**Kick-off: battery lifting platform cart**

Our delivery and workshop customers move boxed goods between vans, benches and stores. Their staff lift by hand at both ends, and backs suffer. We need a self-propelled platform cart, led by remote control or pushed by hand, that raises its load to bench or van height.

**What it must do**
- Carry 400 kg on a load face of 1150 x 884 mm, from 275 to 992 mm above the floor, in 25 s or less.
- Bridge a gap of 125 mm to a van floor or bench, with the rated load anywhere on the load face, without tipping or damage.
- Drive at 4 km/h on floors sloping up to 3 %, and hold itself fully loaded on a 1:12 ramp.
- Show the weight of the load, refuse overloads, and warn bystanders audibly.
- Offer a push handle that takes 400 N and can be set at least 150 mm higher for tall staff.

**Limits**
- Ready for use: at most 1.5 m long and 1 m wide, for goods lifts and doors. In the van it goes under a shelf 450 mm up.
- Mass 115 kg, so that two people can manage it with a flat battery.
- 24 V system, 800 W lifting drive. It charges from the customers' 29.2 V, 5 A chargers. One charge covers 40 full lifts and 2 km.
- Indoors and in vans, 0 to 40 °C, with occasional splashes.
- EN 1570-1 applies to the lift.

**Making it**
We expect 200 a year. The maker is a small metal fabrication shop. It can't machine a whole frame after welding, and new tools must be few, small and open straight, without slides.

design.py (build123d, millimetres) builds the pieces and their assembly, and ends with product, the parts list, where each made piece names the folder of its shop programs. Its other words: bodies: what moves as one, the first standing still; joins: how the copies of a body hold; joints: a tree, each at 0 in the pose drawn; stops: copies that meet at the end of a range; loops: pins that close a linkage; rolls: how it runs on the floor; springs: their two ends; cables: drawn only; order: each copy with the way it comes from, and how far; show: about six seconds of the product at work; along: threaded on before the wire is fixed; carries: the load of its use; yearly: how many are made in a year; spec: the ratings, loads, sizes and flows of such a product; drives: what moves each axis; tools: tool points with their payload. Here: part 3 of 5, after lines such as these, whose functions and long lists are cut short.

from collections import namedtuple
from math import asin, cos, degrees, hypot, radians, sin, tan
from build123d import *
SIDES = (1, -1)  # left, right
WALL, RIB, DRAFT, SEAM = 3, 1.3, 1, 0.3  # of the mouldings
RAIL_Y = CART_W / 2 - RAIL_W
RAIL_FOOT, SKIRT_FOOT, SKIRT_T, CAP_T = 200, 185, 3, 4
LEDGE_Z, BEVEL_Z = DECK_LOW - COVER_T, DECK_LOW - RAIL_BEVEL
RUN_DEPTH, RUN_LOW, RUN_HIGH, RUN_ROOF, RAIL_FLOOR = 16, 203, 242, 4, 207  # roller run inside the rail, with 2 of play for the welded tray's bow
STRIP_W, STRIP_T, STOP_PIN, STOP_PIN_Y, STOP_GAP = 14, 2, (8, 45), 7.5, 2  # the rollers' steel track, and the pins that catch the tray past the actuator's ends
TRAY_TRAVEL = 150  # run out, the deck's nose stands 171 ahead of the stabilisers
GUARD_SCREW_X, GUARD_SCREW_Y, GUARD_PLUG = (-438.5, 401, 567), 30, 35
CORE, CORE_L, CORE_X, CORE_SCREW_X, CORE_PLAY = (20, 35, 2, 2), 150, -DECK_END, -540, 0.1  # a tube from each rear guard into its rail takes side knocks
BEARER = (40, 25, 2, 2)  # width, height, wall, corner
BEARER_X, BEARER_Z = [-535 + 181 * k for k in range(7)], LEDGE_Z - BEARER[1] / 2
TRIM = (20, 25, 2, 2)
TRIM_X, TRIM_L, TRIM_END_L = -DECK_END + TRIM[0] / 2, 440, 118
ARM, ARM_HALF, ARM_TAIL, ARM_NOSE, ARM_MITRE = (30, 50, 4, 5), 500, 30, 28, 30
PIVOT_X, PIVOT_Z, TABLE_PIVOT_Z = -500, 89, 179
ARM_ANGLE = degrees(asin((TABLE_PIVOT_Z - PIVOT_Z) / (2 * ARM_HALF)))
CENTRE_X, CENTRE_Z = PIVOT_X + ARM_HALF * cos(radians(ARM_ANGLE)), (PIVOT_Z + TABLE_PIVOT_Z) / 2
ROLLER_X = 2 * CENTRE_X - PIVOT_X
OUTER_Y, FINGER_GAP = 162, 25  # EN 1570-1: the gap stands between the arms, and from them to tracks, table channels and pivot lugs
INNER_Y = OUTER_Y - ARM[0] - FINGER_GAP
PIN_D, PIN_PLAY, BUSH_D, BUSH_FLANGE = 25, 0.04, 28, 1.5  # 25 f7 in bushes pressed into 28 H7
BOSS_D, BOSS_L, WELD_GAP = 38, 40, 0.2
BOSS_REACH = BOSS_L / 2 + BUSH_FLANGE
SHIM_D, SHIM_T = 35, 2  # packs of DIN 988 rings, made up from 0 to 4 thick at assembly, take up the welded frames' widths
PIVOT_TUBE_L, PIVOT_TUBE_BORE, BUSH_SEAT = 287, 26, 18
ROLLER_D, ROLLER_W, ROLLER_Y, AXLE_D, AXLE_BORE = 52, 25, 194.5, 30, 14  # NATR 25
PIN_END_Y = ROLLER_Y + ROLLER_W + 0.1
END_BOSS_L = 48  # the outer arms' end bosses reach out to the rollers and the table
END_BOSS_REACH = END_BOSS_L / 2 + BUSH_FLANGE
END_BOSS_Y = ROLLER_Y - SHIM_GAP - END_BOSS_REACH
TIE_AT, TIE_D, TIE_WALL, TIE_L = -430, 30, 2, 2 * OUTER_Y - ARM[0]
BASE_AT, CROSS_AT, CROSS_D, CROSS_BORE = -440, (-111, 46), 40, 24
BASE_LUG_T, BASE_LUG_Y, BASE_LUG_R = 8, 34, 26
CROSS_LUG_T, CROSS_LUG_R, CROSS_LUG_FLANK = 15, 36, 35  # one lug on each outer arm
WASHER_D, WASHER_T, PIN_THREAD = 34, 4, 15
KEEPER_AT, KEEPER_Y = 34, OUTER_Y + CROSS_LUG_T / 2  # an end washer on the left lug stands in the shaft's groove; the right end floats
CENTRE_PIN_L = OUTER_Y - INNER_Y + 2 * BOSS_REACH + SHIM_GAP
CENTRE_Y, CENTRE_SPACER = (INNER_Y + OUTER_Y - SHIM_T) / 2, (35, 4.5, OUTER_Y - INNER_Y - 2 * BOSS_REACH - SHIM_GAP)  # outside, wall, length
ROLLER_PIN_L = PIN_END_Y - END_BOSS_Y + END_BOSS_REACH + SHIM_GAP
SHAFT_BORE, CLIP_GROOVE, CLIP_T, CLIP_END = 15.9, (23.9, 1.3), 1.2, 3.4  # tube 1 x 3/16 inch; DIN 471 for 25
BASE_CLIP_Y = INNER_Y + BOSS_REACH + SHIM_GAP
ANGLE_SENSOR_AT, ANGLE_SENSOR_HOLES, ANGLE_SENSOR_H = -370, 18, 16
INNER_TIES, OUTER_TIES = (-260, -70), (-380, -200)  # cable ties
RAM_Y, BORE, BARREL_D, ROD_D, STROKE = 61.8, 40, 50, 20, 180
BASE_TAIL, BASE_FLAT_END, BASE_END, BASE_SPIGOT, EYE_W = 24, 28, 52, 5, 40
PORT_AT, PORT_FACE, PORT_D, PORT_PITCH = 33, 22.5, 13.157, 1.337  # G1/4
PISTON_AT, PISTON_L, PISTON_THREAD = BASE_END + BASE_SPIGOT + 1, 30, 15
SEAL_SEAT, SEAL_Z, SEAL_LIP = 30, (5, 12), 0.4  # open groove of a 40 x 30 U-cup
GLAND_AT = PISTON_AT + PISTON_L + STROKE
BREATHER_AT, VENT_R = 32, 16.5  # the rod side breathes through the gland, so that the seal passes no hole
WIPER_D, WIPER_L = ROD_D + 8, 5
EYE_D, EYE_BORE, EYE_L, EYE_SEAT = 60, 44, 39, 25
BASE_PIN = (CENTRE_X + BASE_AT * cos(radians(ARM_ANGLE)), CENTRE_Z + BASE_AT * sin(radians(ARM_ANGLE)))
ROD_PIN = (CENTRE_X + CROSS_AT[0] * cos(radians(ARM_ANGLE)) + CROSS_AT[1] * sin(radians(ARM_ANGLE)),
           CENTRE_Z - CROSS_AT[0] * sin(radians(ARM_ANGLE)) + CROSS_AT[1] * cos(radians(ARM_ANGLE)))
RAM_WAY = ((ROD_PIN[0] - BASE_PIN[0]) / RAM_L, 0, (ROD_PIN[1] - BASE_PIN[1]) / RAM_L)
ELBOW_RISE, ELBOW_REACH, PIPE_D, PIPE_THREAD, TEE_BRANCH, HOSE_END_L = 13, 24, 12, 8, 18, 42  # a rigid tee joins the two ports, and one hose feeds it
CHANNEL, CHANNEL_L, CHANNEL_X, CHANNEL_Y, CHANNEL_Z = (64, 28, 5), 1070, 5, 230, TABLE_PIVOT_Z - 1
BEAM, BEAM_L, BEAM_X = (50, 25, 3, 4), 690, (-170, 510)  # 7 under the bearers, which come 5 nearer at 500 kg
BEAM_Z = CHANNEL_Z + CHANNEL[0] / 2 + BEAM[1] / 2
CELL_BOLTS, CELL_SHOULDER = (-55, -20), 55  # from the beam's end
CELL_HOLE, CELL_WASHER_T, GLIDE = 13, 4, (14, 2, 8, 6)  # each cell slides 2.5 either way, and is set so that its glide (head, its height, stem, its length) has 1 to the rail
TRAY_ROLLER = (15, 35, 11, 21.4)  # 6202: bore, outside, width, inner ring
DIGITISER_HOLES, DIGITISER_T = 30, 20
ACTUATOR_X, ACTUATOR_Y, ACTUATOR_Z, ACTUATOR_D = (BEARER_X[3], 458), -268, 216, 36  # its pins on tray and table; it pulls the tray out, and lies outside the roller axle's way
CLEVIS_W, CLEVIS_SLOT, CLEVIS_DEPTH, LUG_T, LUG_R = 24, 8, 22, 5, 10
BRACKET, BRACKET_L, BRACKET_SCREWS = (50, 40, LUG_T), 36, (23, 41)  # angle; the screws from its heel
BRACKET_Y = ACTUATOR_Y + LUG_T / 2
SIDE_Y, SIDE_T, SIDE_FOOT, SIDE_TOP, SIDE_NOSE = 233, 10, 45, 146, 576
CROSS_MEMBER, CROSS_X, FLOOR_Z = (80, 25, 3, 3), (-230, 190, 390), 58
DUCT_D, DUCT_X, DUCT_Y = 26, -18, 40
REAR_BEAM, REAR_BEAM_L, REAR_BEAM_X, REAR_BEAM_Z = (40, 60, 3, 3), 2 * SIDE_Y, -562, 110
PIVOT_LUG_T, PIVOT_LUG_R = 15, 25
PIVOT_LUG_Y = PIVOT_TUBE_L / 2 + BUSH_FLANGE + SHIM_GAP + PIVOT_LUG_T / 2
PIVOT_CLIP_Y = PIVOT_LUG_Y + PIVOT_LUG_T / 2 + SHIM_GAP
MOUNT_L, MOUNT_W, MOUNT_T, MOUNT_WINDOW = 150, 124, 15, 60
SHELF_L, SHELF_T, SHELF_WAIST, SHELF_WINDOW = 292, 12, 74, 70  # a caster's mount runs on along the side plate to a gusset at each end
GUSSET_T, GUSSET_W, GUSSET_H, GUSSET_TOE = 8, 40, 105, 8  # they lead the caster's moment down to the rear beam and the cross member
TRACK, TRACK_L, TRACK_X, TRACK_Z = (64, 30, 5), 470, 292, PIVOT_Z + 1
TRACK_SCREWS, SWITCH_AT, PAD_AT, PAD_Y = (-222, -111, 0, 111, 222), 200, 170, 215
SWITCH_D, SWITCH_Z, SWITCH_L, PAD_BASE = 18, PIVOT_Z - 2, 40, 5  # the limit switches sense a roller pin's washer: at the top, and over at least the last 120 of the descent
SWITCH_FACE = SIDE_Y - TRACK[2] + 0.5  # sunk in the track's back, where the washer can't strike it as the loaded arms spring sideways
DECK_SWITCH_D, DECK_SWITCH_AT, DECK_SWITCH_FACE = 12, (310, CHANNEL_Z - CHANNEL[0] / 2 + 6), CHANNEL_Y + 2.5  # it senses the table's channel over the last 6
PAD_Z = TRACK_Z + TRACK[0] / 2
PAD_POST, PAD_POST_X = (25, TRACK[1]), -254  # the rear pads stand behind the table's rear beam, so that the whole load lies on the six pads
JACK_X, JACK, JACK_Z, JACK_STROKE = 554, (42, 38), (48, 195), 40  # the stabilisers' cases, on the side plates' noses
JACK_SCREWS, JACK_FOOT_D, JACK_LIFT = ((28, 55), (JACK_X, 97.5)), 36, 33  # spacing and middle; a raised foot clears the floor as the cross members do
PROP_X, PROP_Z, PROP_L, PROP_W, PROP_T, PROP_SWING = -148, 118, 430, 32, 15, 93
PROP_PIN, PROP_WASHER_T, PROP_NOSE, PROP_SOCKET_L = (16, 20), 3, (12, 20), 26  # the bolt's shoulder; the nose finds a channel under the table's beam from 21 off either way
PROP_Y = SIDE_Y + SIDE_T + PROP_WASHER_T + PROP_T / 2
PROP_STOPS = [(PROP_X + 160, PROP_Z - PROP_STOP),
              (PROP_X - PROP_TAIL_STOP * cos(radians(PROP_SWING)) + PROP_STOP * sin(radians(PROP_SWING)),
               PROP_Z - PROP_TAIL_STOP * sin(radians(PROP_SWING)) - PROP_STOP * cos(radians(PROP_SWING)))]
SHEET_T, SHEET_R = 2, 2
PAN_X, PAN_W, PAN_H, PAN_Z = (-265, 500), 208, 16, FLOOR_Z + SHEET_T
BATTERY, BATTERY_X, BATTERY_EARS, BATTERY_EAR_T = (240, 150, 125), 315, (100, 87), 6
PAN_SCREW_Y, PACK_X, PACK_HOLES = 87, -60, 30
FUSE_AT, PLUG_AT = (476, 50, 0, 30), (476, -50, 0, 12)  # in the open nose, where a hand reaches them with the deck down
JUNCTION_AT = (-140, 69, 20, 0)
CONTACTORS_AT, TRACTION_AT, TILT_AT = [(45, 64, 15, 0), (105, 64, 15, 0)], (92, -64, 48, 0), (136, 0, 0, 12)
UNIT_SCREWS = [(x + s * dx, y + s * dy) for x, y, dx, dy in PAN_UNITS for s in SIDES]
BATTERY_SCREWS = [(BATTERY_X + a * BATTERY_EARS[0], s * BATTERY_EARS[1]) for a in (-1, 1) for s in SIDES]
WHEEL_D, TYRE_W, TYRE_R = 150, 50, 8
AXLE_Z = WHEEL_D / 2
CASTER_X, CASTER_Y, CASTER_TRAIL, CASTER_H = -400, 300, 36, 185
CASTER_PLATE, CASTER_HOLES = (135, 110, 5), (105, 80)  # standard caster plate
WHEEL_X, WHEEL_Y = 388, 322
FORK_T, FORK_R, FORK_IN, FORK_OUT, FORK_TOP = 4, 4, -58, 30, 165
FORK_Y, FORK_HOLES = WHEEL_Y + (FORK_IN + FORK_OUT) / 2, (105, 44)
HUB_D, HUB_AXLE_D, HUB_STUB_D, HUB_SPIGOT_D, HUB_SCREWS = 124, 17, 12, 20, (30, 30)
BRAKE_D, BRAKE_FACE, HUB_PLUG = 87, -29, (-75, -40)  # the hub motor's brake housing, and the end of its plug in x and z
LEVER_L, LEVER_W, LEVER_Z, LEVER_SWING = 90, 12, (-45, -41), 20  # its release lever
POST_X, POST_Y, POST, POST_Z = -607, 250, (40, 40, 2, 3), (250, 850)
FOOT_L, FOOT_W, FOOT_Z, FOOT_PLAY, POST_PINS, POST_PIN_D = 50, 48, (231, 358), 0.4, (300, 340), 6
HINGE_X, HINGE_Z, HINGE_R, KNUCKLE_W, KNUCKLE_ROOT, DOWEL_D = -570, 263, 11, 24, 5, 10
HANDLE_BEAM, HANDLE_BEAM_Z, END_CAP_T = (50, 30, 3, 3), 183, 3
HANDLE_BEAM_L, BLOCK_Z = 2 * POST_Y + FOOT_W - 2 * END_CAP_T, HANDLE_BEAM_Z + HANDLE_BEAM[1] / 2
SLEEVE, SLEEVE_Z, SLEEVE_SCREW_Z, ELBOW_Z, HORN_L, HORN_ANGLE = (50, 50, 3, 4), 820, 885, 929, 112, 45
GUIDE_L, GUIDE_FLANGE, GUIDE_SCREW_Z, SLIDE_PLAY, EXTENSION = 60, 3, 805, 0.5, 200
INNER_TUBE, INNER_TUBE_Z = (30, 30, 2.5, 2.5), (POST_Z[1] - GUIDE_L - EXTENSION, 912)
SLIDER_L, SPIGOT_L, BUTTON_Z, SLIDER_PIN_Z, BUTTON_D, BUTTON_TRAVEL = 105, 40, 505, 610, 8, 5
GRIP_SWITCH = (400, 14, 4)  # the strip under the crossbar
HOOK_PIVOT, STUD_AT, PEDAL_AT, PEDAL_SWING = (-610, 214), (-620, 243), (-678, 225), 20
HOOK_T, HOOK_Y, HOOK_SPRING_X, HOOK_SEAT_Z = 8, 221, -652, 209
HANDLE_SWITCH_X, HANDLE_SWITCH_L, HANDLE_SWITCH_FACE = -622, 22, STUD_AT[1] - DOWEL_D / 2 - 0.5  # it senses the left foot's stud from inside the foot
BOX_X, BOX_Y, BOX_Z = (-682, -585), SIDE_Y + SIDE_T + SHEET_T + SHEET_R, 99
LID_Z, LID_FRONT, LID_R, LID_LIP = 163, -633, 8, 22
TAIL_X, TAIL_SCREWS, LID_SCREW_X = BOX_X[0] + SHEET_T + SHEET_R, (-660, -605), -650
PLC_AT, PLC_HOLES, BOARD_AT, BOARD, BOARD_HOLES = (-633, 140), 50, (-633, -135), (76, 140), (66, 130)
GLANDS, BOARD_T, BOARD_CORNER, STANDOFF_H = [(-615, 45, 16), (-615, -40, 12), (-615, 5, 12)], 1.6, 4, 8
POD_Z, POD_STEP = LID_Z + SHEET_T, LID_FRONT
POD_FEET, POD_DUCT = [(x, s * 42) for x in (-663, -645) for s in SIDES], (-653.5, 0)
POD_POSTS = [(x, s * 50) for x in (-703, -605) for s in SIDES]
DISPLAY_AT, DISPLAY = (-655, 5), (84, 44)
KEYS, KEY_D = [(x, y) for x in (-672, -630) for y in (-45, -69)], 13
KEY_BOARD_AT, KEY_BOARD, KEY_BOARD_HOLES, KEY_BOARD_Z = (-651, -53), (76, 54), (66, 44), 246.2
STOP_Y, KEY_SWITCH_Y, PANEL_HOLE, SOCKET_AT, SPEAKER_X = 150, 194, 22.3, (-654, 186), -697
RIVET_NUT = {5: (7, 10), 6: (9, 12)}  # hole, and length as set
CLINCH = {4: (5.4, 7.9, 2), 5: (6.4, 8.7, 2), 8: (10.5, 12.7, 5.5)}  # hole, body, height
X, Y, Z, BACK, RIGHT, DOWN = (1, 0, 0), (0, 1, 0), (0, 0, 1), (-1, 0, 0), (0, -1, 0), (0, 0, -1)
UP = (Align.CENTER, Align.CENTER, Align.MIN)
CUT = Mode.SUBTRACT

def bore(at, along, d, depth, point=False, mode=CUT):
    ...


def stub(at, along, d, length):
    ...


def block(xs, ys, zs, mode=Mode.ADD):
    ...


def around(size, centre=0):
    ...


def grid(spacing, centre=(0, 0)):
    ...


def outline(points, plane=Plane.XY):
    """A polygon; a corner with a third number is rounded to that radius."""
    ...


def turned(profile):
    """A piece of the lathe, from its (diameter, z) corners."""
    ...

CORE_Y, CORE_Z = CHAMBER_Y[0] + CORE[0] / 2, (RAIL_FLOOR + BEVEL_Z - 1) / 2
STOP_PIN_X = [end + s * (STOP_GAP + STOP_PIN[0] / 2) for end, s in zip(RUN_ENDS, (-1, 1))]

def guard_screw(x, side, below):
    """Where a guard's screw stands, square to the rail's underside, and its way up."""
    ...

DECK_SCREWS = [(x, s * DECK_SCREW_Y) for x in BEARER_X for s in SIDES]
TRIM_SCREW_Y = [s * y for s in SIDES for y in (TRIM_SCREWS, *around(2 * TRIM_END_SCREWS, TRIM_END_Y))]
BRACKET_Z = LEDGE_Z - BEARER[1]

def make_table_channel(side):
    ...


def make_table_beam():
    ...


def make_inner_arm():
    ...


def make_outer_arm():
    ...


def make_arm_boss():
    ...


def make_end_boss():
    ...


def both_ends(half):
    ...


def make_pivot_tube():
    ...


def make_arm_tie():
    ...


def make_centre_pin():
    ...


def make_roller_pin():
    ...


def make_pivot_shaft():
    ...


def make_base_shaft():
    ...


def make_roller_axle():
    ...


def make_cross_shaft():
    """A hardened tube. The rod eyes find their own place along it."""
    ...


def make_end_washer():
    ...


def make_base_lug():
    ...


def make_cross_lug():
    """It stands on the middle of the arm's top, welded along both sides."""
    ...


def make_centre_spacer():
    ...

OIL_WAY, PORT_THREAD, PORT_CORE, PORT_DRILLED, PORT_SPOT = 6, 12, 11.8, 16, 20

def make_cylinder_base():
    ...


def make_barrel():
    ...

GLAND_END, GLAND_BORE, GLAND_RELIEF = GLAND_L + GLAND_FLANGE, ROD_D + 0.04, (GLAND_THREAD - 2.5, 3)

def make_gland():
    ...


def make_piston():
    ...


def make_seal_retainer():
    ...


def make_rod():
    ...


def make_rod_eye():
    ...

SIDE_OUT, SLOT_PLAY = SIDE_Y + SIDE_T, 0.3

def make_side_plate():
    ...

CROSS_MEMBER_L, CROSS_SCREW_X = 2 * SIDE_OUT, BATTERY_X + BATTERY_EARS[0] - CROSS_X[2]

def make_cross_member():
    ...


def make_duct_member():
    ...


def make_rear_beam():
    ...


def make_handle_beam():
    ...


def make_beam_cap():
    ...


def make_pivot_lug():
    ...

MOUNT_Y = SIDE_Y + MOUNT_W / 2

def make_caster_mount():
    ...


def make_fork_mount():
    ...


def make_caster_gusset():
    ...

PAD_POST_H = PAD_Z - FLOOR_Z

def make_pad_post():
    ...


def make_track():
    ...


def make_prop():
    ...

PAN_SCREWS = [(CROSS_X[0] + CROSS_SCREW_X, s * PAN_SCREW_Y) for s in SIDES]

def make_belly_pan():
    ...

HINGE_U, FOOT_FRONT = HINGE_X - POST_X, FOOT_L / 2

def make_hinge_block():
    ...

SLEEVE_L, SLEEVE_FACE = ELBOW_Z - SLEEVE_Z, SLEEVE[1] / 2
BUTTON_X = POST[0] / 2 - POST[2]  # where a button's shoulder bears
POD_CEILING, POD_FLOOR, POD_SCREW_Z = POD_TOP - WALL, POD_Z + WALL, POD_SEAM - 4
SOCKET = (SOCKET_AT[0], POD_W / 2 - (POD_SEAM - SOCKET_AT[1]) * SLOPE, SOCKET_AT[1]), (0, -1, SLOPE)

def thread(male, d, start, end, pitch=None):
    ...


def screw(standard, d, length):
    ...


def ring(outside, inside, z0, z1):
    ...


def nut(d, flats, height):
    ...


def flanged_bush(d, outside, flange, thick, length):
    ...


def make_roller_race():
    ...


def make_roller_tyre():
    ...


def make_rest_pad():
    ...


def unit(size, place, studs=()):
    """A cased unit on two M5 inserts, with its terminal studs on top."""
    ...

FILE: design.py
def make_traction_driver():
    with BuildPart() as driver:
        add(unit((140, 42, 75), TRACTION_AT))
        for z in range(16, 70, 9):
            block(around(140), (-21, -13), (z, z + 5), CUT)
    return driver.part


BATTERY_POLES, BATTERY_POLE_Z = around(24, PLUG_AT[1]), 105


def make_battery():
    with BuildPart() as battery:
        Box(*BATTERY, align=UP)
        fillet(battery.edges().filter_by(Axis.Z), 8)
        for x, y in grid([2 * v for v in BATTERY_EARS]):
            block(around(26, x), around(26, y), (0, BATTERY_EAR_T))
            bore((x, y, 0), Z, 6.6, BATTERY_EAR_T)
        for y in BATTERY_POLES:
            stub((BATTERY[0] / 2, y, BATTERY_POLE_Z), X, 18, 12)
    return battery.part


PACK_PORT = (-25, -60, 13)


def make_power_pack():
    with BuildPart() as pack:
        Box(50, 96, 96, align=UP)  # valve block with the gear pump
        stub((-25, 0, 49), BACK, 94, 105)  # tank
        stub((-105, 0, 90), Z, 26, 16)  # filler
        stub((25, 0, 49), X, 80, 140)  # motor
        stub((0, 48, 60), Y, 36, 36)  # lowering valve
        stub((0, 48, 20), Y, 22, 36)  # pressure sensor
        block((-10, 10), (-70, -48), (3, 23))  # pressure port, G1/4
        stub(PACK_PORT, X, 20, 15)
        bore(PACK_PORT, X, PORT_D, PORT_THREAD)
        for s in SIDES:
            stub((145, s * 16, 80), Z, 10, 17)
            bore((0, s * PACK_HOLES, 0), Z, 8, 16)
    return pack.part


def make_port_elbow():
    with BuildPart() as elbow:
        stub((0, 0, 0), DOWN, PORT_D, 10)
        stub((0, 0, 0), Z, 19, 22)
        stub((0, 0, ELBOW_RISE), Y, 17, ELBOW_REACH)
        bore((0, 0, -10), Z, OIL_WAY, ELBOW_RISE + 14)
        bore((0, 0, ELBOW_RISE), Y, OIL_WAY - 1, ELBOW_REACH)
        bore((0, ELBOW_REACH, ELBOW_RISE), RIGHT, PIPE_D, PIPE_THREAD + 1)
    return elbow.part


TEE_HALF = RAM_Y - ELBOW_REACH


def make_pipe_tee():
    """Its run lies along y, with a swivel nut at each end; the branch points along z."""
    with BuildPart() as tee:
        stub((0, -TEE_HALF - PIPE_THREAD, 0), Y, PIPE_D, 2 * (TEE_HALF + PIPE_THREAD))
        for s in SIDES:
            stub((0, s * TEE_HALF, 0), (0, -s, 0), 19, 14)
        block(around(20), around(24), (-9, TEE_BRANCH))
        bore((0, -RAM_Y, 0), Y, OIL_WAY, 2 * RAM_Y)
        bore((0, 0, 0), Z, OIL_WAY - 1, TEE_BRANCH)
        bore((0, 0, TEE_BRANCH), DOWN, PORT_D, PORT_THREAD)
    return tee.part


def make_hose_end():
    with BuildPart() as end:
        add(turned([(OIL_WAY, -10), (PORT_D, -10), (PORT_D, 12), (17, 12), (17, HOSE_END_L), (OIL_WAY, HOSE_END_L)]))
        add(nut(OIL_WAY, 19, 8))
    return end.part


def make_piston_seal():
    """Its lips face the oil, and are drawn free."""
    lips, heel, middle = SEAL_Z[0] + 0.3, SEAL_Z[1] - 0.3, (BORE + SEAL_SEAT) / 2
    return turned([(SEAL_SEAT, heel), (SEAL_SEAT - 2 * SEAL_LIP, lips + 1), (SEAL_SEAT + 2, lips), (middle, lips + 3),
                   (BORE - 2, lips), (BORE + 2 * SEAL_LIP, lips + 1), (BORE, heel)])


def make_wiper():
    """Its lip and its seat are drawn free."""
    seat, heel = WIPER_D + 0.4, GLAND_END - WIPER_L
    return turned([(ROD_D + 0.4, heel), (seat, heel), (seat, GLAND_END), (ROD_D - 1, GLAND_END), (ROD_D + 0.4, heel + 3)])


def make_breather():
    return ring(5, 2, -4, -0.3)


def flat_unit(size, spread, d):
    """A sensor case that two screws pass through."""
    with BuildPart() as case:
        Box(*size, align=UP)
        fillet(case.edges().filter_by(Axis.Z), 3)
        for s in SIDES:
            bore((s * spread, 0, 0), Z, d, size[2])
    return case.part


ACTUATOR_L, ACTUATOR_NUT, ACTUATOR_ROD_D = ACTUATOR_X[1] - ACTUATOR_X[0], (26, 24), 20
ACTUATOR_NOSE = ACTUATOR_L - TRAY_TRAVEL - CLEVIS_DEPTH - 8


def clevis(z, way):
    """A fork round a pin at z, open that way; its left cheek is tapped for the pin."""
    block(around(CLEVIS_W), around(CLEVIS_W), (z + way * LUG_R, z - way * (CLEVIS_DEPTH + 6)))
    block(around(CLEVIS_W), around(CLEVIS_SLOT), (z + way * LUG_R, z - way * CLEVIS_DEPTH), CUT)
    bore((0, 0, z), RIGHT, DOWEL_D + 0.04, CLEVIS_W)
    bore((0, 0, z), Y, 8, CLEVIS_W)


def clevis_thread(z):
    return [thread(False, 8, (0, CLEVIS_SLOT / 2, z), (0, CLEVIS_W / 2, z))]


def make_tray_actuator():
    """Its z runs from the table's pin to the tray's."""
    with BuildPart() as case:
        stub((0, 0, CLEVIS_DEPTH), Z, ACTUATOR_D, ACTUATOR_NOSE - CLEVIS_DEPTH)
        clevis(0, -1)
        bore((0, 0, ACTUATOR_NOSE - 4), DOWN, ACTUATOR_NUT[0] + 0.1, ACTUATOR_NUT[1] + TRAY_TRAVEL)
        bore((0, 0, ACTUATOR_NOSE), DOWN, ACTUATOR_ROD_D + 0.1, 4)
    return case.part


def make_actuator_rod():
    with BuildPart() as rod:
        stub((0, 0, ACTUATOR_NOSE - 4), DOWN, *ACTUATOR_NUT)
        stub((0, 0, ACTUATOR_NOSE - 4), Z, ACTUATOR_ROD_D, ACTUATOR_L - CLEVIS_DEPTH - ACTUATOR_NOSE + 4)
        clevis(ACTUATOR_L, 1)
    return rod.part


JACK_Y, JACK_NUT, JACK_RAM_D = SIDE_OUT + JACK[1] / 2, (26, 24), 22
JACK_TOP = JACK_Z[0] + 20 + JACK_STROKE + JACK_NUT[1]  # where the raised nut stands


def jack_threads():
    return [thread(False, 6, (x, -JACK[1] / 2, z), (x, 12 - JACK[1] / 2, z)) for x, z in grid(JACK_SCREWS[0], (0, JACK_SCREWS[1][1]))]


def make_stabiliser():
    """Drawn about its ram, at its height above the floor; its motor stands over the screw."""
    with BuildPart() as case:
        block(around(JACK[0]), around(JACK[1]), JACK_Z)
        fillet(case.edges().filter_by(Axis.Z).group_by(Axis.Y)[-1], 8)
        bore((0, 0, JACK_TOP), DOWN, JACK_NUT[0] + 0.1, JACK_NUT[1] + JACK_STROKE)
        bore((0, 0, JACK_Z[0]), Z, JACK_RAM_D + 0.1, JACK_TOP - JACK_Z[0])
        for t in jack_threads():
            bore(t["from"], Y, 6, 12)
    return case.part


def make_stabiliser_foot():
    nut = JACK_TOP - JACK_NUT[1]
    return turned([(0, JACK_LIFT), (JACK_FOOT_D - 4, JACK_LIFT), (JACK_FOOT_D, JACK_LIFT + 2), (JACK_FOOT_D, JACK_LIFT + 8), (JACK_RAM_D, JACK_LIFT + 12), (JACK_RAM_D, nut),
                   (JACK_NUT[0], nut), (JACK_NUT[0], JACK_TOP), (0, JACK_TOP)])


def make_grip_switch():
    with BuildPart() as strip:
        Box(*GRIP_SWITCH, align=UP)
        fillet(strip.edges().filter_by(Axis.X).group_by(Axis.Z)[-1], 3)
    return strip.part


def proximity_switch(d, flats, face):
    with BuildPart() as switch:
        stub((0, 0, face - SIDE_OUT), Z, d, SWITCH_L)
        add(nut(d - 2, flats, 4))
    return switch.part


def make_limit_switch():
    return proximity_switch(SWITCH_D, 24, SWITCH_FACE)


def make_deck_switch():
    return proximity_switch(DECK_SWITCH_D, 17, DECK_SWITCH_FACE)


def make_handle_switch():
    return turned([(0, -HANDLE_SWITCH_L), (8, -HANDLE_SWITCH_L), (8, -0.5), (7, 0), (0, 0)])


SHOULDER_SCREW = {10: (8, 13, 16, 7), 16: (12, 18, 24, 11)}  # ISO 7379: thread, its length, head, its height


def shoulder_screw(d, length):
    """From the foot of its shoulder."""
    m, threaded, head, height = SHOULDER_SCREW[d]
    with BuildPart() as piece:
        add(turned([(0, -threaded), (m, -threaded), (m, 0), (d, 0), (d, length), (head, length), (head, length + height), (0, length + height)]))
        with BuildSketch(Plane.XY.offset(length + height)):
            RegularPolygon(d / 4, 6, major_radius=False)
        extrude(amount=-0.6 * height, mode=CUT)
    return piece.part


def make_prop_spring():
    """Three waves, drawn 0.3 higher than they sit."""
    height, thick = PROP_PIN[1] - PROP_WASHER_T - PROP_T + 0.3, 0.8
    with BuildPart() as washer:
        add(ring(24, 17, 0, height))
        for k in range(6):
            low, high = (thick, height + 1) if k % 2 else (-1, height - thick)
            revolve(outline([(8, low), (13, low), (13, high), (8, high)], Plane.XZ.rotated((0, 0, 60 * k + 2))), Axis.Z, 56, mode=CUT)
    return washer.part


def make_circlip():
    """Drawn a little closer than its groove, which it grips."""
    with BuildPart() as clip:
        add(ring(CLIP_GROOVE[0] + 6, CLIP_GROOVE[0] - 0.3, 0.05, 0.05 + CLIP_T))
        block((0, -PIN_D), around(3), (0, 2 * CLIP_T), CUT)
    return clip.part


def make_caster_plate():
    with BuildPart() as plate:
        with BuildSketch(Plane.XY.offset(CASTER_H)):
            RectangleRounded(*CASTER_PLATE[:2], 12)
            with GridLocations(*CASTER_HOLES, 2, 2):
                Circle(5.5, mode=CUT)
        extrude(amount=-CASTER_PLATE[2])
        stub((0, 0, 170), Z, 80, 10)
        stub((0, 0, 162), Z, 20, 8)
        stub((0, 0, 156), Z, 32, 6)
    return plate.part


def make_caster_fork():
    with BuildPart() as fork:
        stub((0, 0, 162.1), Z, 84, 7.8)
        with BuildSketch(Plane.XZ.offset(-27)) as leg:
            add(outline([(-38, 168), (-CASTER_TRAIL - 19, AXLE_Z), (-CASTER_TRAIL + 17, AXLE_Z - 8), (34, 140, 20), (34, 168)]))
            with Locations((-CASTER_TRAIL, AXLE_Z)):
                Circle(19.5)
        legs = extrude(amount=-4)
        mirror(legs, Plane.XZ)
        block((-38, 34), around(62), (162.1, 168))
        stub((-CASTER_TRAIL, -31.5, AXLE_Z), Y, 20, 63)
        bore((0, 0, 160), Z, 20.1, 10)
    return fork.part


def make_caster_wheel():
    half = [(20.1, 26.8), (56, 26.8), (60, 14), (112, 14), (120, TYRE_W / 2), (WHEEL_D, TYRE_W / 2, TYRE_R)]
    with BuildPart() as wheel:
        revolve(outline([(p[0] / 2, *p[1:]) for p in half] + [(p[0] / 2, -p[1], *p[2:]) for p in reversed(half)], Plane.XZ), Axis.Z)
    return wheel.part


def make_tyre():
    """The tread that is cast on the wheel hub."""
    with BuildPart() as tyre:
        Cylinder(WHEEL_D / 2, TYRE_W)
        fillet(tyre.edges().filter_by(GeomType.CIRCLE), TYRE_R)
        Hole(HUB_D / 2)
    return tyre.part


HUB_SIDE, HUB_END, HUB_TAPPED = -BRAKE_FACE - 0.5, FORK_OUT + FORK_T - 0.2, 14
HUB_THREADS = [thread(False, 8, (0, 0, HUB_END), (0, 0, HUB_END - HUB_TAPPED)), *[thread(False, 6, (x, y, FORK_IN), (x, y, FORK_IN + 11)) for x, y in grid(HUB_SCREWS)]]
LEVER_RING = (80, 60)  # outside, bore


def make_wheel_hub():
    half = [(HUB_AXLE_D + 0.1, HUB_SIDE), (46, HUB_SIDE), (54, TYRE_W / 2), (HUB_D, TYRE_W / 2)]
    return turned(both_ends(half))


def make_hub_motor():
    """Its fixed part: the axle, and the brake's housing with spigot, lever slot and plug."""
    swing, half = radians(LEVER_SWING), LEVER_W / 2 + 0.02
    flank = [(r * cos(swing) - half * sin(swing), r * sin(swing) + half * cos(swing)) for r in (0, BRAKE_D)]
    with BuildPart() as motor:
        add(turned([(0, FORK_IN - FORK_T + 0.2), (HUB_SPIGOT_D - 1, FORK_IN - FORK_T + 0.2), (HUB_SPIGOT_D, FORK_IN - FORK_T + 0.7), (HUB_SPIGOT_D, FORK_IN), (BRAKE_D - 4, FORK_IN),
                    (BRAKE_D, FORK_IN + 2), (BRAKE_D, BRAKE_FACE), (24, BRAKE_FACE), (24, -HUB_SIDE - 0.1), (HUB_AXLE_D, -HUB_SIDE - 0.1), (HUB_AXLE_D, HUB_SIDE + 0.1), (24, HUB_SIDE + 0.1),
                    (24, FORK_OUT), (HUB_STUB_D, FORK_OUT), (HUB_STUB_D, HUB_END - 0.5), (HUB_STUB_D - 1, HUB_END), (0, HUB_END)]))
        stub((HUB_PLUG[0], 0, HUB_PLUG[1]), X, 18, -HUB_PLUG[0] - BRAKE_D / 2 + 2)
        with BuildSketch(Plane.XY.offset(LEVER_Z[0] - 0.1)):
            Circle(LEVER_RING[0] / 2 + 0.2)
            add(outline([(x, -y) for x, y in flank] + flank[::-1]))
            Circle(LEVER_RING[1] / 2 - 0.05, mode=CUT)
        extrude(amount=LEVER_Z[1] - LEVER_Z[0] + 0.2, mode=CUT)
        bore((0, 0, HUB_END), DOWN, 8, HUB_TAPPED)
        for x, y in grid(HUB_SCREWS):
            bore((x, y, FORK_IN), Z, 6, 11)
    return motor.part


def make_brake_lever():
    """Held either way it lifts the brake's armature; let go, the brake's springs turn it back."""
    with BuildPart() as lever:
        with BuildSketch(Plane.XY.offset(LEVER_Z[0])):
            Circle(LEVER_RING[0] / 2)
            with Locations((LEVER_L / 2, 0)):
                SlotOverall(LEVER_L, LEVER_W)
            Circle(LEVER_RING[1] / 2, mode=CUT)
        extrude(amount=LEVER_Z[1] - LEVER_Z[0])
        stub((LEVER_L - LEVER_W / 2, 0, LEVER_Z[1]), Z, LEVER_W - 1, 12)
    return lever.part


def panel_device(head, depth):
    """22 mm panel format, the panel's face at z = 0."""
    return turned([(0, -depth), (22, -depth), (22, 0), *head])


def make_stop_button():
    return panel_device([(29, 0), (29, 14), (20, 14), (20, 24), (40, 24), (40, 32), (34, 37), (18, 40), (0, 40)], 45)


def make_key_switch():
    with BuildPart() as switch:
        add(panel_device([(29, 0), (29, 12), (24, 16), (0, 16)], 45))
        block(around(2.5), around(20), (16, 34))
    return switch.part


def make_charge_socket():
    return panel_device([(28, 0), (28, 4), (17, 4), (17, -10), (0, -10)], 24)


def cable_gland(d):
    flats, length, way = {12: (15, 22, 6), 16: (19, 25, 9)}[d]
    with BuildPart() as gland:
        add(turned([(way, -8), (d, -8), (d, 5.5), (flats + 1.7, 5.5), (flats + 1.7, length - 5), (d, length), (way, length)]))
        add(nut(way, flats, 3.5))
    return gland.part


def make_display():
    with BuildPart() as display:
        Box(*DISPLAY, WALL, align=UP)
        block(around(DISPLAY[0] + 6), around(DISPLAY[1] + 6), (-6, 0))
    return display.part


def make_key():
    """Its skirt stands on the key board, round the switch."""
    foot = KEY_BOARD_Z + BOARD_T - POD_CEILING
    return turned([(0, -4), (5, -4), (5, -1), (13, -1), (14, foot), (16, foot), (17, 0), (KEY_D, 0), (KEY_D, 4.5), (KEY_D - 3, 5.5), (0, 5.5)])


def make_speaker():
    return turned([(0, 2), (24, 2), (30, 0), (34, 0), (34, 3), (20, 7), (20, 12), (0, 12)])


def make_receiver():
    with BuildPart() as receiver:
        Box(22, 48, 12, align=UP)
    return receiver.part

def tube_insert(section, head, depth):
    w, h, wall, r = section
    with BuildPart() as cap:
        with BuildSketch():
            RectangleRounded(w, h, r)
        extrude(amount=head)
        chamfer(cap.edges().group_by(Axis.Z)[-1], 0.4 * head)
        with BuildSketch():
            RectangleRounded(w - 2 * wall + 0.04, h - 2 * wall + 0.04, 2)
            RectangleRounded(w - 2 * wall - 5, h - 2 * wall - 5, 1, mode=CUT)
        extrude(amount=-depth)
    return cap.part


def make_grommet():
    way, lip = DUCT_D - 4, DUCT_D + 2
    return turned([(way, -5), (DUCT_D, -5), (lip, -3), (DUCT_D, -3), (DUCT_D, 0), (lip + 1, 0), (lip + 1, 2), (way + 2, 2), (way, 1)])


def clinch_nut(d):
    shank, body, height = CLINCH[d]
    return turned([(d, -0.9), (shank, -0.9), (shank, 0), (body, 0), (body, height), (d, height)])


def rivet_nut(d):
    hole, length = RIVET_NUT[d]  # without the fold that forms behind the wall when it is set
    return turned([(d + 0.3, 0), (hole + 1, 0), (hole + 0.04, -0.5), (hole + 0.04, -length), (d, -length), (d, 1 - d), (d + 0.3, 1 - d)])


def make_cable_tie():
    """Round an arm, and the cable under it."""
    w, h, _, r = ARM
    inside = outline([(w / 2, h / 2, r), (-w / 2, h / 2, r), (-w / 2, -h / 2), (0, -h / 2 - 7.5, 3), (w / 2, -h / 2)])
    with BuildPart() as tie:
        with BuildSketch():
            add(inside)
            offset(amount=1)
            add(inside, mode=CUT)
        extrude(amount=2.4, both=True)
    return tie.part


# ======== Places
def at(x, y, z, axis=Z, x_dir=None):
    return Plane(origin=(x, y, z), x_dir=x_dir, z_dir=axis).location


def outward(s, x, y, z):
    return at(x, s * y, z, (0, s, 0), X)


def inward(s, x, y, z):
    return at(x, s * y, z, (0, -s, 0), (s, 0, 0))


def upright(x, y, z, thickness):
    """A plate whose own y points up, centred on y."""
    return at(x, y + thickness / 2, z, RIGHT, X)


def across(x, z, y=0):
    return Pos(x, y, z) * Rot(0, 0, 90)


def ends(place, reach):
    return [place * Pos(0, 0, reach), place * Rot(180, 0, 0) * Pos(0, 0, reach)]


def lifted(places, dz):
    return [p * Pos(0, 0, dz) for p in places]


INNER = Pos(CENTRE_X, 0, CENTRE_Z) * Rot(0, -ARM_ANGLE, 0)
OUTER = Pos(CENTRE_X, 0, CENTRE_Z) * Rot(0, ARM_ANGLE, 0)
RAMS = [at(BASE_PIN[0], s * RAM_Y, BASE_PIN[1], RAM_WAY, (-RAM_WAY[2], 0, RAM_WAY[0])) for s in SIDES]
EYES = [at(ROD_PIN[0], s * RAM_Y, ROD_PIN[1], Y, tuple(-v for v in RAM_WAY)) for s in SIDES]
HUBS = [outward(s, WHEEL_X, WHEEL_Y, AXLE_Z) for s in SIDES]
POSTS = [Pos(POST_X, s * POST_Y, 0) for s in SIDES]
RAILS = [Pos(0, s * RAIL_Y, 0) for s in SIDES]
HORN = Pos(POST_X, 0, ELBOW_Z) * Rot(0, -HORN_ANGLE, 0)  # its z runs up the horns
BOSSES = [*[INNER * outward(s, u, INNER_Y, 0) for s in SIDES for u in (BASE_AT, 0)], *[OUTER * outward(s, 0, OUTER_Y, 0) for s in SIDES]]
END_BOSSES = [OUTER * outward(s, u, END_BOSS_Y, 0) for u in (ARM_HALF, -ARM_HALF) for s in SIDES]
PIVOT, BASE, AXLE = outward(1, PIVOT_X, 0, PIVOT_Z), outward(1, BASE_PIN[0], 0, BASE_PIN[1]), outward(1, ROLLER_X, 0, TABLE_PIVOT_Z)
ROLLER_PIN_Y = PIN_END_Y - ROLLER_PIN_L / 2
PINS = {"Centre pin": ([outward(s, CENTRE_X, CENTRE_Y, CENTRE_Z) for s in SIDES], CENTRE_PIN_L),
        "Roller pin": ([outward(s, x, ROLLER_PIN_Y, z) for x, z in ((ROLLER_X, PIVOT_Z), (PIVOT_X, TABLE_PIVOT_Z)) for s in SIDES], ROLLER_PIN_L)}
CROSS = outward(1, ROD_PIN[0], 0, ROD_PIN[1])
WASHERS = [*[end for places, length in PINS.values() for p in places for end in ends(p, length / 2)], OUTER * outward(1, CROSS_AT[0] + KEEPER_AT, KEEPER_Y, CROSS_AT[1])]
SHIMS = [*[e for b in BOSSES[:4] for e in ends(b, BOSS_REACH)], *[e for b in END_BOSSES for e in ends(b, END_BOSS_REACH)],
         *[e for s in SIDES for e in ends(outward(s, PIVOT_X, PIVOT_LUG_Y, PIVOT_Z), PIVOT_LUG_T / 2)]]
JACKS = [Pos(JACK_X, s * JACK_Y, 0) * Rot(0, 0, 90 - 90 * s) for s in SIDES]
CELLS = [Pos(x, s * BEAM_L / 2, BEAM_Z) * Rot(0, 0, 90 - 90 * s) for x in BEAM_X for s in SIDES]
TRAY_ROLLERS = [outward(s, x, BEAM_L / 2 + CELL_SHOULDER, BEAM_Z) for x in BEAM_X for s in SIDES]
ROLLERS = [outward(s, ROLLER_X, ROLLER_Y, z) for z in (TABLE_PIVOT_Z, PIVOT_Z) for s in SIDES]
PADS = [*[Pos(TRACK_X + a * PAD_AT, s * PAD_Y, PAD_Z) for s in SIDES for a in (-1, 1)], *[Pos(PAD_POST_X, s * PAD_Y, PAD_Z) for s in SIDES]]
TRACK_FIXINGS = [outward(s, TRACK_X + x, SIDE_OUT, TRACK_Z) for s in SIDES for x in TRACK_SCREWS]
DIGITISERS = [at(x - BEAM[0] / 2, 0, BEAM_Z, BACK, Y) for x in BEAM_X]
ANGLE_SENSOR = INNER * Pos(ANGLE_SENSOR_AT, INNER_Y, ARM[1] / 2)
PANEL = [at(POST_X, STOP_Y, BLOCK_Z), at(POST_X, KEY_SWITCH_Y, BLOCK_Z), at(*SOCKET[0], -Vector(SOCKET[1]))]
BUTTON = at(POST_X + BUTTON_X, POST_Y, BUTTON_Z, X)
CASTERS = [Pos(CASTER_X, s * CASTER_Y, 0) for s in SIDES]
TEE = Pos(0, -RAM_Y, 0) * RAMS[0] * at(PORT_FACE + ELBOW_RISE, 0, PORT_AT, BACK, Z)
ACTUATOR = at(ACTUATOR_X[1], ACTUATOR_Y, ACTUATOR_Z, BACK, Z)
FORK_FIXINGS = [(x, y) for s in SIDES for x, y in grid(FORK_HOLES, (WHEEL_X, s * FORK_Y))]
CELL_FIXINGS = [c * at(0, y, -BEAM[1] / 2, DOWN) for c in CELLS for y in CELL_BOLTS]
GLAND_PLACES = [at(x, y, BOX_Z, DOWN) for x, y, _ in GLANDS]
LID_NUTS = [at(HOOK_SPRING_X, s * HOOK_Y, LID_Z, DOWN) for s in SIDES]

AXIAL = {  # what goes in along its own z
    "Pivot bush": [*[e for b in BOSSES for e in ends(b, BOSS_L / 2)], *[e for b in END_BOSSES for e in ends(b, END_BOSS_L / 2)], *ends(PIVOT, PIVOT_TUBE_L / 2),
                   *[e for r in RAMS for e in ends(r * Rot(90, 0, 0), EYE_W / 2)]],
    "Arm cap": [frame * at(-ARM_HALF - ARM_TAIL, s * y, 0, BACK, Y) for frame, y in ((INNER, INNER_Y), (OUTER, OUTER_Y)) for s in SIDES],
    "Grommet": [*[at(CROSS_X[1] + DUCT_X, s * DUCT_Y, FLOOR_Z) for s in SIDES], at(*POD_DUCT, LID_Z, DOWN)],
    "Eye bush": [e for eye in EYES for e in ends(eye, EYE_L / 2)],
    "End washer": WASHERS,
    "Shim pack": SHIMS,
    "Circlip": [*ends(BASE, BASE_CLIP_Y), *ends(AXLE, PIN_END_Y), *ends(PIVOT, PIVOT_CLIP_Y)],
    "Pin screw": lifted(WASHERS, WASHER_T),
    "Port elbow": [ram * at(PORT_FACE, 0, PORT_AT, X, (0, 0, -s)) for s, ram in zip(SIDES, RAMS)],
    "Breather": [ram * at(-BARREL_D / 2, 0, GLAND_AT + BREATHER_AT, BACK) for ram in RAMS],
    "Hose end": [TEE * Pos(0, 0, TEE_BRANCH), Pos(PACK_X, 0, PAN_Z) * at(*PACK_PORT, BACK)],
    "Cell washer": CELL_FIXINGS,
    "Cell screw": lifted(CELL_FIXINGS, CELL_WASHER_T),
    "Side glide": lifted(TRAY_ROLLERS, TRAY_ROLLER[2]),
    "Beam nut": [*[d * Pos(s * DIGITISER_HOLES, 0, 0) for d in DIGITISERS for s in SIDES], *[at(ACTUATOR_X[0], BRACKET_Y - y, BRACKET_Z, DOWN) for y in BRACKET_SCREWS]],
    "Floor nut": [at(x + CROSS_SCREW_X, s * PAN_SCREW_Y, FLOOR_Z) for x in CROSS_X for s in SIDES],
    "Digitiser screw": [d * Pos(s * DIGITISER_HOLES, 0, DIGITISER_T) for d in DIGITISERS for s in SIDES],
    "Sensor screw": [ANGLE_SENSOR * Pos(s * ANGLE_SENSOR_HOLES, 0, ANGLE_SENSOR_H) for s in SIDES],
    "Bracket screw": [at(ACTUATOR_X[0], BRACKET_Y - y, BRACKET_Z - LUG_T, DOWN) for y in BRACKET_SCREWS],
    "Actuator pin": [at(x, ACTUATOR_Y + CLEVIS_SLOT / 2, ACTUATOR_Z, RIGHT) for x in ACTUATOR_X],
    "Track washer": TRACK_FIXINGS,
    "Track screw": lifted(TRACK_FIXINGS, 1),
    "Pad screw": lifted(PADS, PAD_BASE),
    "Limit switch": [outward(1, TRACK_X + s * SWITCH_AT, SIDE_OUT, SWITCH_Z) for s in SIDES],
    "Deck switch": [outward(1, DECK_SWITCH_AT[0], SIDE_OUT, DECK_SWITCH_AT[1])],
    "Handle switch": [at(HANDLE_SWITCH_X, POST_Y, HANDLE_SWITCH_FACE)],
    "Prop washer": [outward(1, PROP_X, SIDE_OUT, PROP_Z)],
    "Prop spring": [outward(1, PROP_X, PROP_Y + PROP_T / 2, PROP_Z)],
    "Prop bolt": [outward(1, PROP_X, SIDE_OUT, PROP_Z)],
    "Prop stop": [outward(1, x, SIDE_OUT, z) for x, z in PROP_STOPS],
    "Unit screw": [*[at(x, y, FLOOR_Z, DOWN) for x, y in UNIT_SCREWS], *[at(PLC_AT[0], PLC_AT[1] + s * PLC_HOLES, BOX_Z, DOWN) for s in SIDES]],
    "Pack screw": [at(PACK_X, s * PACK_HOLES, FLOOR_Z, DOWN) for s in SIDES],
    "Pan screw": [at(x, y, PAN_Z) for x, y in PAN_SCREWS],
    "Battery screw": [at(x, y, PAN_Z + BATTERY_EAR_T) for x, y in BATTERY_SCREWS],
    "Caster bolt": [c * at(x, y, CASTER_H - CASTER_PLATE[2], DOWN) for c in CASTERS for x, y in grid(CASTER_HOLES)],
    "Fork nut": [at(x, y, FORK_TOP - FORK_T, DOWN) for x, y in FORK_FIXINGS],
    "Fork bolt": [at(x, y, FORK_TOP + MOUNT_T) for x, y in FORK_FIXINGS],
    "Stabiliser screw": [inward(s, x, SIDE_Y, z) for s in SIDES for x, z in grid(*JACK_SCREWS)],
    "Motor screw": [hub * at(x, y, FORK_IN - FORK_T, DOWN) for hub in HUBS for x, y in grid(HUB_SCREWS)],
    "Axle washer": lifted(HUBS, FORK_OUT + FORK_T),
    "Axle screw": lifted(HUBS, FORK_OUT + FORK_T + 1.6),
    "Carrier screw": [*[at(LID_SCREW_X, s * (SIDE_Y + SIDE_T / 2), POD_Z) for s in SIDES],
                      *[at(x, s * (SIDE_Y + SIDE_T / 2), BOX_Z, DOWN) for x in TAIL_SCREWS for s in SIDES]],
    "Clinch nut": LID_NUTS,
    "Spring peg": [at(HOOK_SPRING_X, s * HOOK_Y, POD_Z) for s in SIDES],
    "Pod screw": [at(x, y, LID_Z, DOWN) for x, y in POD_FEET],
    "Pod lid screw": [at(x, y, POD_SCREW_Z, DOWN) for x, y in POD_POSTS],
    "Key board screw": [at(x, y, KEY_BOARD_Z, DOWN) for x, y in grid(KEY_BOARD_HOLES, KEY_BOARD_AT)],
    "Board screw": [at(x, y, BOX_Z + STANDOFF_H + BOARD_T) for x, y in grid(BOARD_HOLES, BOARD_AT)],
    "Panel nut": [p * at(0, 0, -3, DOWN) for p in PANEL],
    "Trunk gland": GLAND_PLACES[:1],
    "Cable gland": GLAND_PLACES[1:],
    "Trunk gland nut": [at(x, y, BOX_Z + SHEET_T) for x, y, _ in GLANDS[:1]],
    "Gland nut": [at(x, y, BOX_Z + SHEET_T) for x, y, _ in GLANDS[1:]],
    "Pedal screw": [outward(s, PEDAL_AT[0], HOOK_Y + HOOK_T / 2, PEDAL_AT[1]) for s in SIDES],
    "Latch dowel": [outward(s, x, POST_Y + FOOT_W / 2 - 55.5, z) for x, z in (HOOK_PIVOT, STUD_AT) for s in SIDES],
    "Hinge pin": [outward(s, HINGE_X, POST_Y - 22.5, HINGE_Z) for s in SIDES],
    "Slider pin": [outward(s, POST_X, POST_Y - INNER_TUBE[0] / 2, SLIDER_PIN_Z) for s in SIDES],
    "Post pin": [p * at(-FOOT_FRONT, 0, z, X) for p in POSTS for z in POST_PINS],
    "Guide nut": [p * at(POST[0] / 2, 0, GUIDE_SCREW_Z, X) for p in POSTS],
    "Guide screw": [p * at(POST[0] / 2 + 2, 0, GUIDE_SCREW_Z, X) for p in POSTS],
    "Sleeve screw": [p * at(-SLEEVE_FACE, 0, SLEEVE_SCREW_Z, BACK) for p in POSTS],
    "Horn cap": [HORN * Pos(0, s * POST_Y, HORN_L) for s in SIDES],
    "Deck screw": [at(x, y, LEDGE_Z - BEARER[2], DOWN) for x, y in DECK_SCREWS],
    "Trim screw": [at(TRIM_X + TRIM[0] / 2 - TRIM[2], y, BEARER_Z, BACK) for y in TRIM_SCREW_Y],
    "Core screw": [inward(s, CORE_SCREW_X, RAIL_Y + RUN_DEPTH, CORE_Z) for s in SIDES],
    "Stop pin": [at(x, s * (RAIL_Y + STOP_PIN_Y), RAIL_FOOT + STOP_PIN[1], DOWN) for x in STOP_PIN_X for s in SIDES],
    "Guard screw": [rail * at(*seat, -Vector(up)) for x in GUARD_SCREW_X for s, rail in zip(SIDES, RAILS) for seat, up in [guard_screw(x, s, WALL)]],
}


def copies(piece, places):
    return [place * piece for place in places]


if __name__ == "__main__":
    assembly = Compound(children=[
        *copies(make_side_plate(), [upright(0, s * (SIDE_Y + SIDE_T / 2), 0, SIDE_T) for s in SIDES]),  # Side plate
        *copies(make_cross_member(), [across(x, FLOOR_Z - CROSS_MEMBER[1] / 2) for x in CROSS_X[::2]]),  # Cross member
        across(CROSS_X[1], FLOOR_Z - CROSS_MEMBER[1] / 2) * make_duct_member(),  # Duct member-1
        across(REAR_BEAM_X, REAR_BEAM_Z) * make_rear_beam(),  # Rear beam-1
        across(POST_X, HANDLE_BEAM_Z) * make_handle_beam(),  # Handle beam-1
        *copies(make_beam_cap(), [outward(s, POST_X, HANDLE_BEAM_L / 2, HANDLE_BEAM_Z) for s in SIDES]),  # Beam cap
        *copies(make_pivot_lug(), [upright(PIVOT_X, s * PIVOT_LUG_Y, PIVOT_Z, PIVOT_LUG_T) for s in SIDES]),  # Pivot lug
        *copies(make_caster_mount(), [Pos(CASTER_X, s * MOUNT_Y, CASTER_H) * Rot(0, 0, 90 - 90 * s) for s in SIDES]),  # Caster mount
        *copies(make_caster_gusset(), [at(CASTER_X + a * (SHELF_L - GUSSET_T) / 2 - s * GUSSET_T / 2, s * SIDE_OUT, CASTER_H, (s, 0, 0), (0, s, 0)) for s in SIDES for a in (-1, 1)]),  # Caster gusset
        *copies(make_pad_post(), [Pos(PAD_POST_X, s * (SIDE_Y - PAD_POST[1] / 2), FLOOR_Z + PAD_POST_H / 2) * Rot(0, 0, 90 - 90 * s) for s in SIDES]),  # Pad post
        *copies(make_fork_mount(), [Pos(WHEEL_X, s * MOUNT_Y, FORK_TOP) * Rot(0, 0, 90 - 90 * s) for s in SIDES]),  # Fork mount
        *copies(make_hinge_block(), POSTS),  # Hinge block
        *copies(make_track(), [inward(s, TRACK_X, SIDE_Y, TRACK_Z) for s in SIDES]),  # Track
        *copies(ring(10, 5.3, 0, 1), AXIAL["Track washer"]),  # Track washer
        *copies(screw("ISO7380", 5, 16), AXIAL["Track screw"]),  # Track screw
        *copies(make_rest_pad(), PADS),  # Rest pad
        *copies(screw("ISO4762", 5, 10), AXIAL["Pad screw"]),  # Pad screw
        *copies(make_stabiliser(), JACKS),  # Stabiliser
        *copies(make_stabiliser_foot(), JACKS),  # Stabiliser foot
        *copies(screw("ISO7380", 6, 20), AXIAL["Stabiliser screw"]),  # Stabiliser screw
        *copies(make_limit_switch(), AXIAL["Limit switch"]),  # Limit switch
        *copies(make_deck_switch(), AXIAL["Deck switch"]),  # Deck switch
        *copies(make_handle_switch(), AXIAL["Handle switch"]),  # Handle switch
        upright(PROP_X, PROP_Y, PROP_Z, PROP_T) * make_prop(),  # Service prop-1
        *copies(ring(30, 17, 0, PROP_WASHER_T), AXIAL["Prop washer"]),  # Prop washer
        *copies(make_prop_spring(), AXIAL["Prop spring"]),  # Prop spring
        *copies(shoulder_screw(*PROP_PIN), AXIAL["Prop bolt"]),  # Prop bolt
        *copies(screw("ISO4762", 8, 10), AXIAL["Prop stop"]),  # Prop stop
        *copies(rivet_nut(6), AXIAL["Floor nut"]),  # Floor nut
        Pos(0, 0, FLOOR_Z) * make_belly_pan(),  # Belly pan-1
        *copies(make_grommet(), AXIAL["Grommet"]),  # Grommet
        Pos(BATTERY_X, 0, PAN_Z) * make_battery(),  # Battery-1
        Pos(PACK_X, 0, PAN_Z) * make_power_pack(),  # Power pack-1
        Pos(*PLUG_AT[:2], PAN_Z) * unit((20, 44, 70), PLUG_AT),  # Battery plug-1
        Pos(*JUNCTION_AT[:2], PAN_Z) * unit((60, 40, 30), JUNCTION_AT),  # Junction box-1
        Pos(*FUSE_AT[:2], PAN_Z) * unit((36, 90, 40), FUSE_AT),  # Main fuse-1
        *copies(unit((50, 42, 52), CONTACTORS_AT[0], [(-9, 0), (9, 0)]), [Pos(*c[:2], PAN_Z) for c in CONTACTORS_AT]),  # Contactor
        Pos(*TRACTION_AT[:2], PAN_Z) * make_traction_driver(),  # Traction driver-1
        Pos(*TILT_AT[:2], PAN_Z) * unit((26, 40, 16), TILT_AT),  # Tilt sensor-1
        *copies(screw("ISO7380", 5, 10), AXIAL["Unit screw"]),  # Unit screw
        *copies(screw("ISO7380", 8, 16), AXIAL["Pack screw"]),  # Pack screw
        *copies(screw("ISO4762", 6, 14), AXIAL["Pan screw"]),  # Pan screw
        *copies(screw("ISO4762", 6, 20), AXIAL["Battery screw"]),  # Battery screw
        *copies(make_inner_arm(), [INNER * Pos(0, s * INNER_Y, 0) for s in SIDES]),  # Inner arm
        *copies(make_outer_arm(), [OUTER * Pos(0, s * OUTER_Y, 0) for s in SIDES]),  # Outer arm
        *copies(tube_insert(ARM, 2, 9), AXIAL["Arm cap"]),  # Arm cap
        *copies(make_cable_tie(), [frame * at(u, -y, 0, X, Y) for frame, y, us in ((INNER, INNER_Y, INNER_TIES), (OUTER, OUTER_Y, OUTER_TIES)) for u in us]),  # Cable tie
        *copies(make_arm_boss(), BOSSES),  # Arm boss
        *copies(make_end_boss(), END_BOSSES),  # End boss
        PIVOT * make_pivot_tube(),  # Pivot tube-1
        OUTER * outward(1, TIE_AT, 0, 0) * make_arm_tie(),  # Arm tie-1
        *copies(make_base_lug(), [INNER * upright(-ARM_HALF, s * BASE_LUG_Y, 0, BASE_LUG_T) for s in SIDES]),  # Base lug
        *copies(make_cross_lug(), [OUTER * upright(CROSS_AT[0], s * OUTER_Y, 0, CROSS_LUG_T) for s in SIDES]),  # Cross lug
        *copies(flanged_bush(PIN_D, BUSH_D, 35, BUSH_FLANGE, 16.5), AXIAL["Pivot bush"]),  # Pivot bush
        *copies(make_centre_pin(), PINS["Centre pin"][0]),  # Centre pin
        *copies(make_centre_spacer(), [b * Pos(0, 0, -BOSS_REACH - CENTRE_SPACER[2] / 2) for b in BOSSES[4:]]),  # Centre spacer
        BASE * make_base_shaft(),  # Base shaft-1
        AXLE * make_roller_axle(),  # Roller axle-1
        *copies(make_roller_pin(), PINS["Roller pin"][0]),  # Roller pin
        PIVOT * make_pivot_shaft(),  # Pivot shaft-1
        CROSS * make_cross_shaft(),  # Cross shaft-1
        *copies(make_end_washer(), AXIAL["End washer"]),  # End washer
        *copies(ring(SHIM_D, PIN_D + 0.1, 0, SHIM_T), SHIMS),  # Shim pack
        *copies(make_circlip(), AXIAL["Circlip"]),  # Circlip
        *copies(screw("ISO10642", 6, 16), AXIAL["Pin screw"]),  # Pin screw
        *copies(make_roller_race(), ROLLERS),  # Roller race
        *copies(make_roller_tyre(), ROLLERS),  # Track roller
        ANGLE_SENSOR * flat_unit((48, 26, ANGLE_SENSOR_H), ANGLE_SENSOR_HOLES, 4.5),  # Angle sensor-1
        *copies(screw("ISO4762", 4, 20), AXIAL["Sensor screw"]),  # Sensor screw
        *copies(make_cylinder_base(), RAMS),  # Cylinder base
        *copies(make_barrel(), lifted(RAMS, BASE_END)),  # Barrel
        *copies(make_gland(), lifted(RAMS, GLAND_AT)),  # Gland
        *copies(make_wiper(), lifted(RAMS, GLAND_AT)),  # Wiper
        *copies(make_piston(), lifted(RAMS, PISTON_AT)),  # Piston
        *copies(make_piston_seal(), lifted(RAMS, PISTON_AT)),  # Piston seal
        *copies(make_seal_retainer(), lifted(RAMS, PISTON_AT)),  # Seal retainer
        *copies(make_rod(), lifted(RAMS, PISTON_AT + PISTON_L)),  # Rod
        *copies(make_rod_eye(), EYES),  # Rod eye
        *copies(flanged_bush(CROSS_D, EYE_BORE, 53, 2, 16), AXIAL["Eye bush"]),  # Eye bush
        *copies(make_port_elbow(), AXIAL["Port elbow"]),  # Port elbow
        *copies(make_breather(), AXIAL["Breather"]),  # Breather
        TEE * make_pipe_tee(),  # Pipe tee-1
        *copies(make_hose_end(), AXIAL["Hose end"]),  # Hose end
        inward(1, CHANNEL_X, CHANNEL_Y, CHANNEL_Z) * make_table_channel(1),  # Table channel-1
        inward(-1, CHANNEL_X, CHANNEL_Y, CHANNEL_Z) * make_table_channel(-1),  # Right table channel-1
        *copies(make_table_beam(), [across(x, BEAM_Z) for x in BEAM_X]),  # Table beam
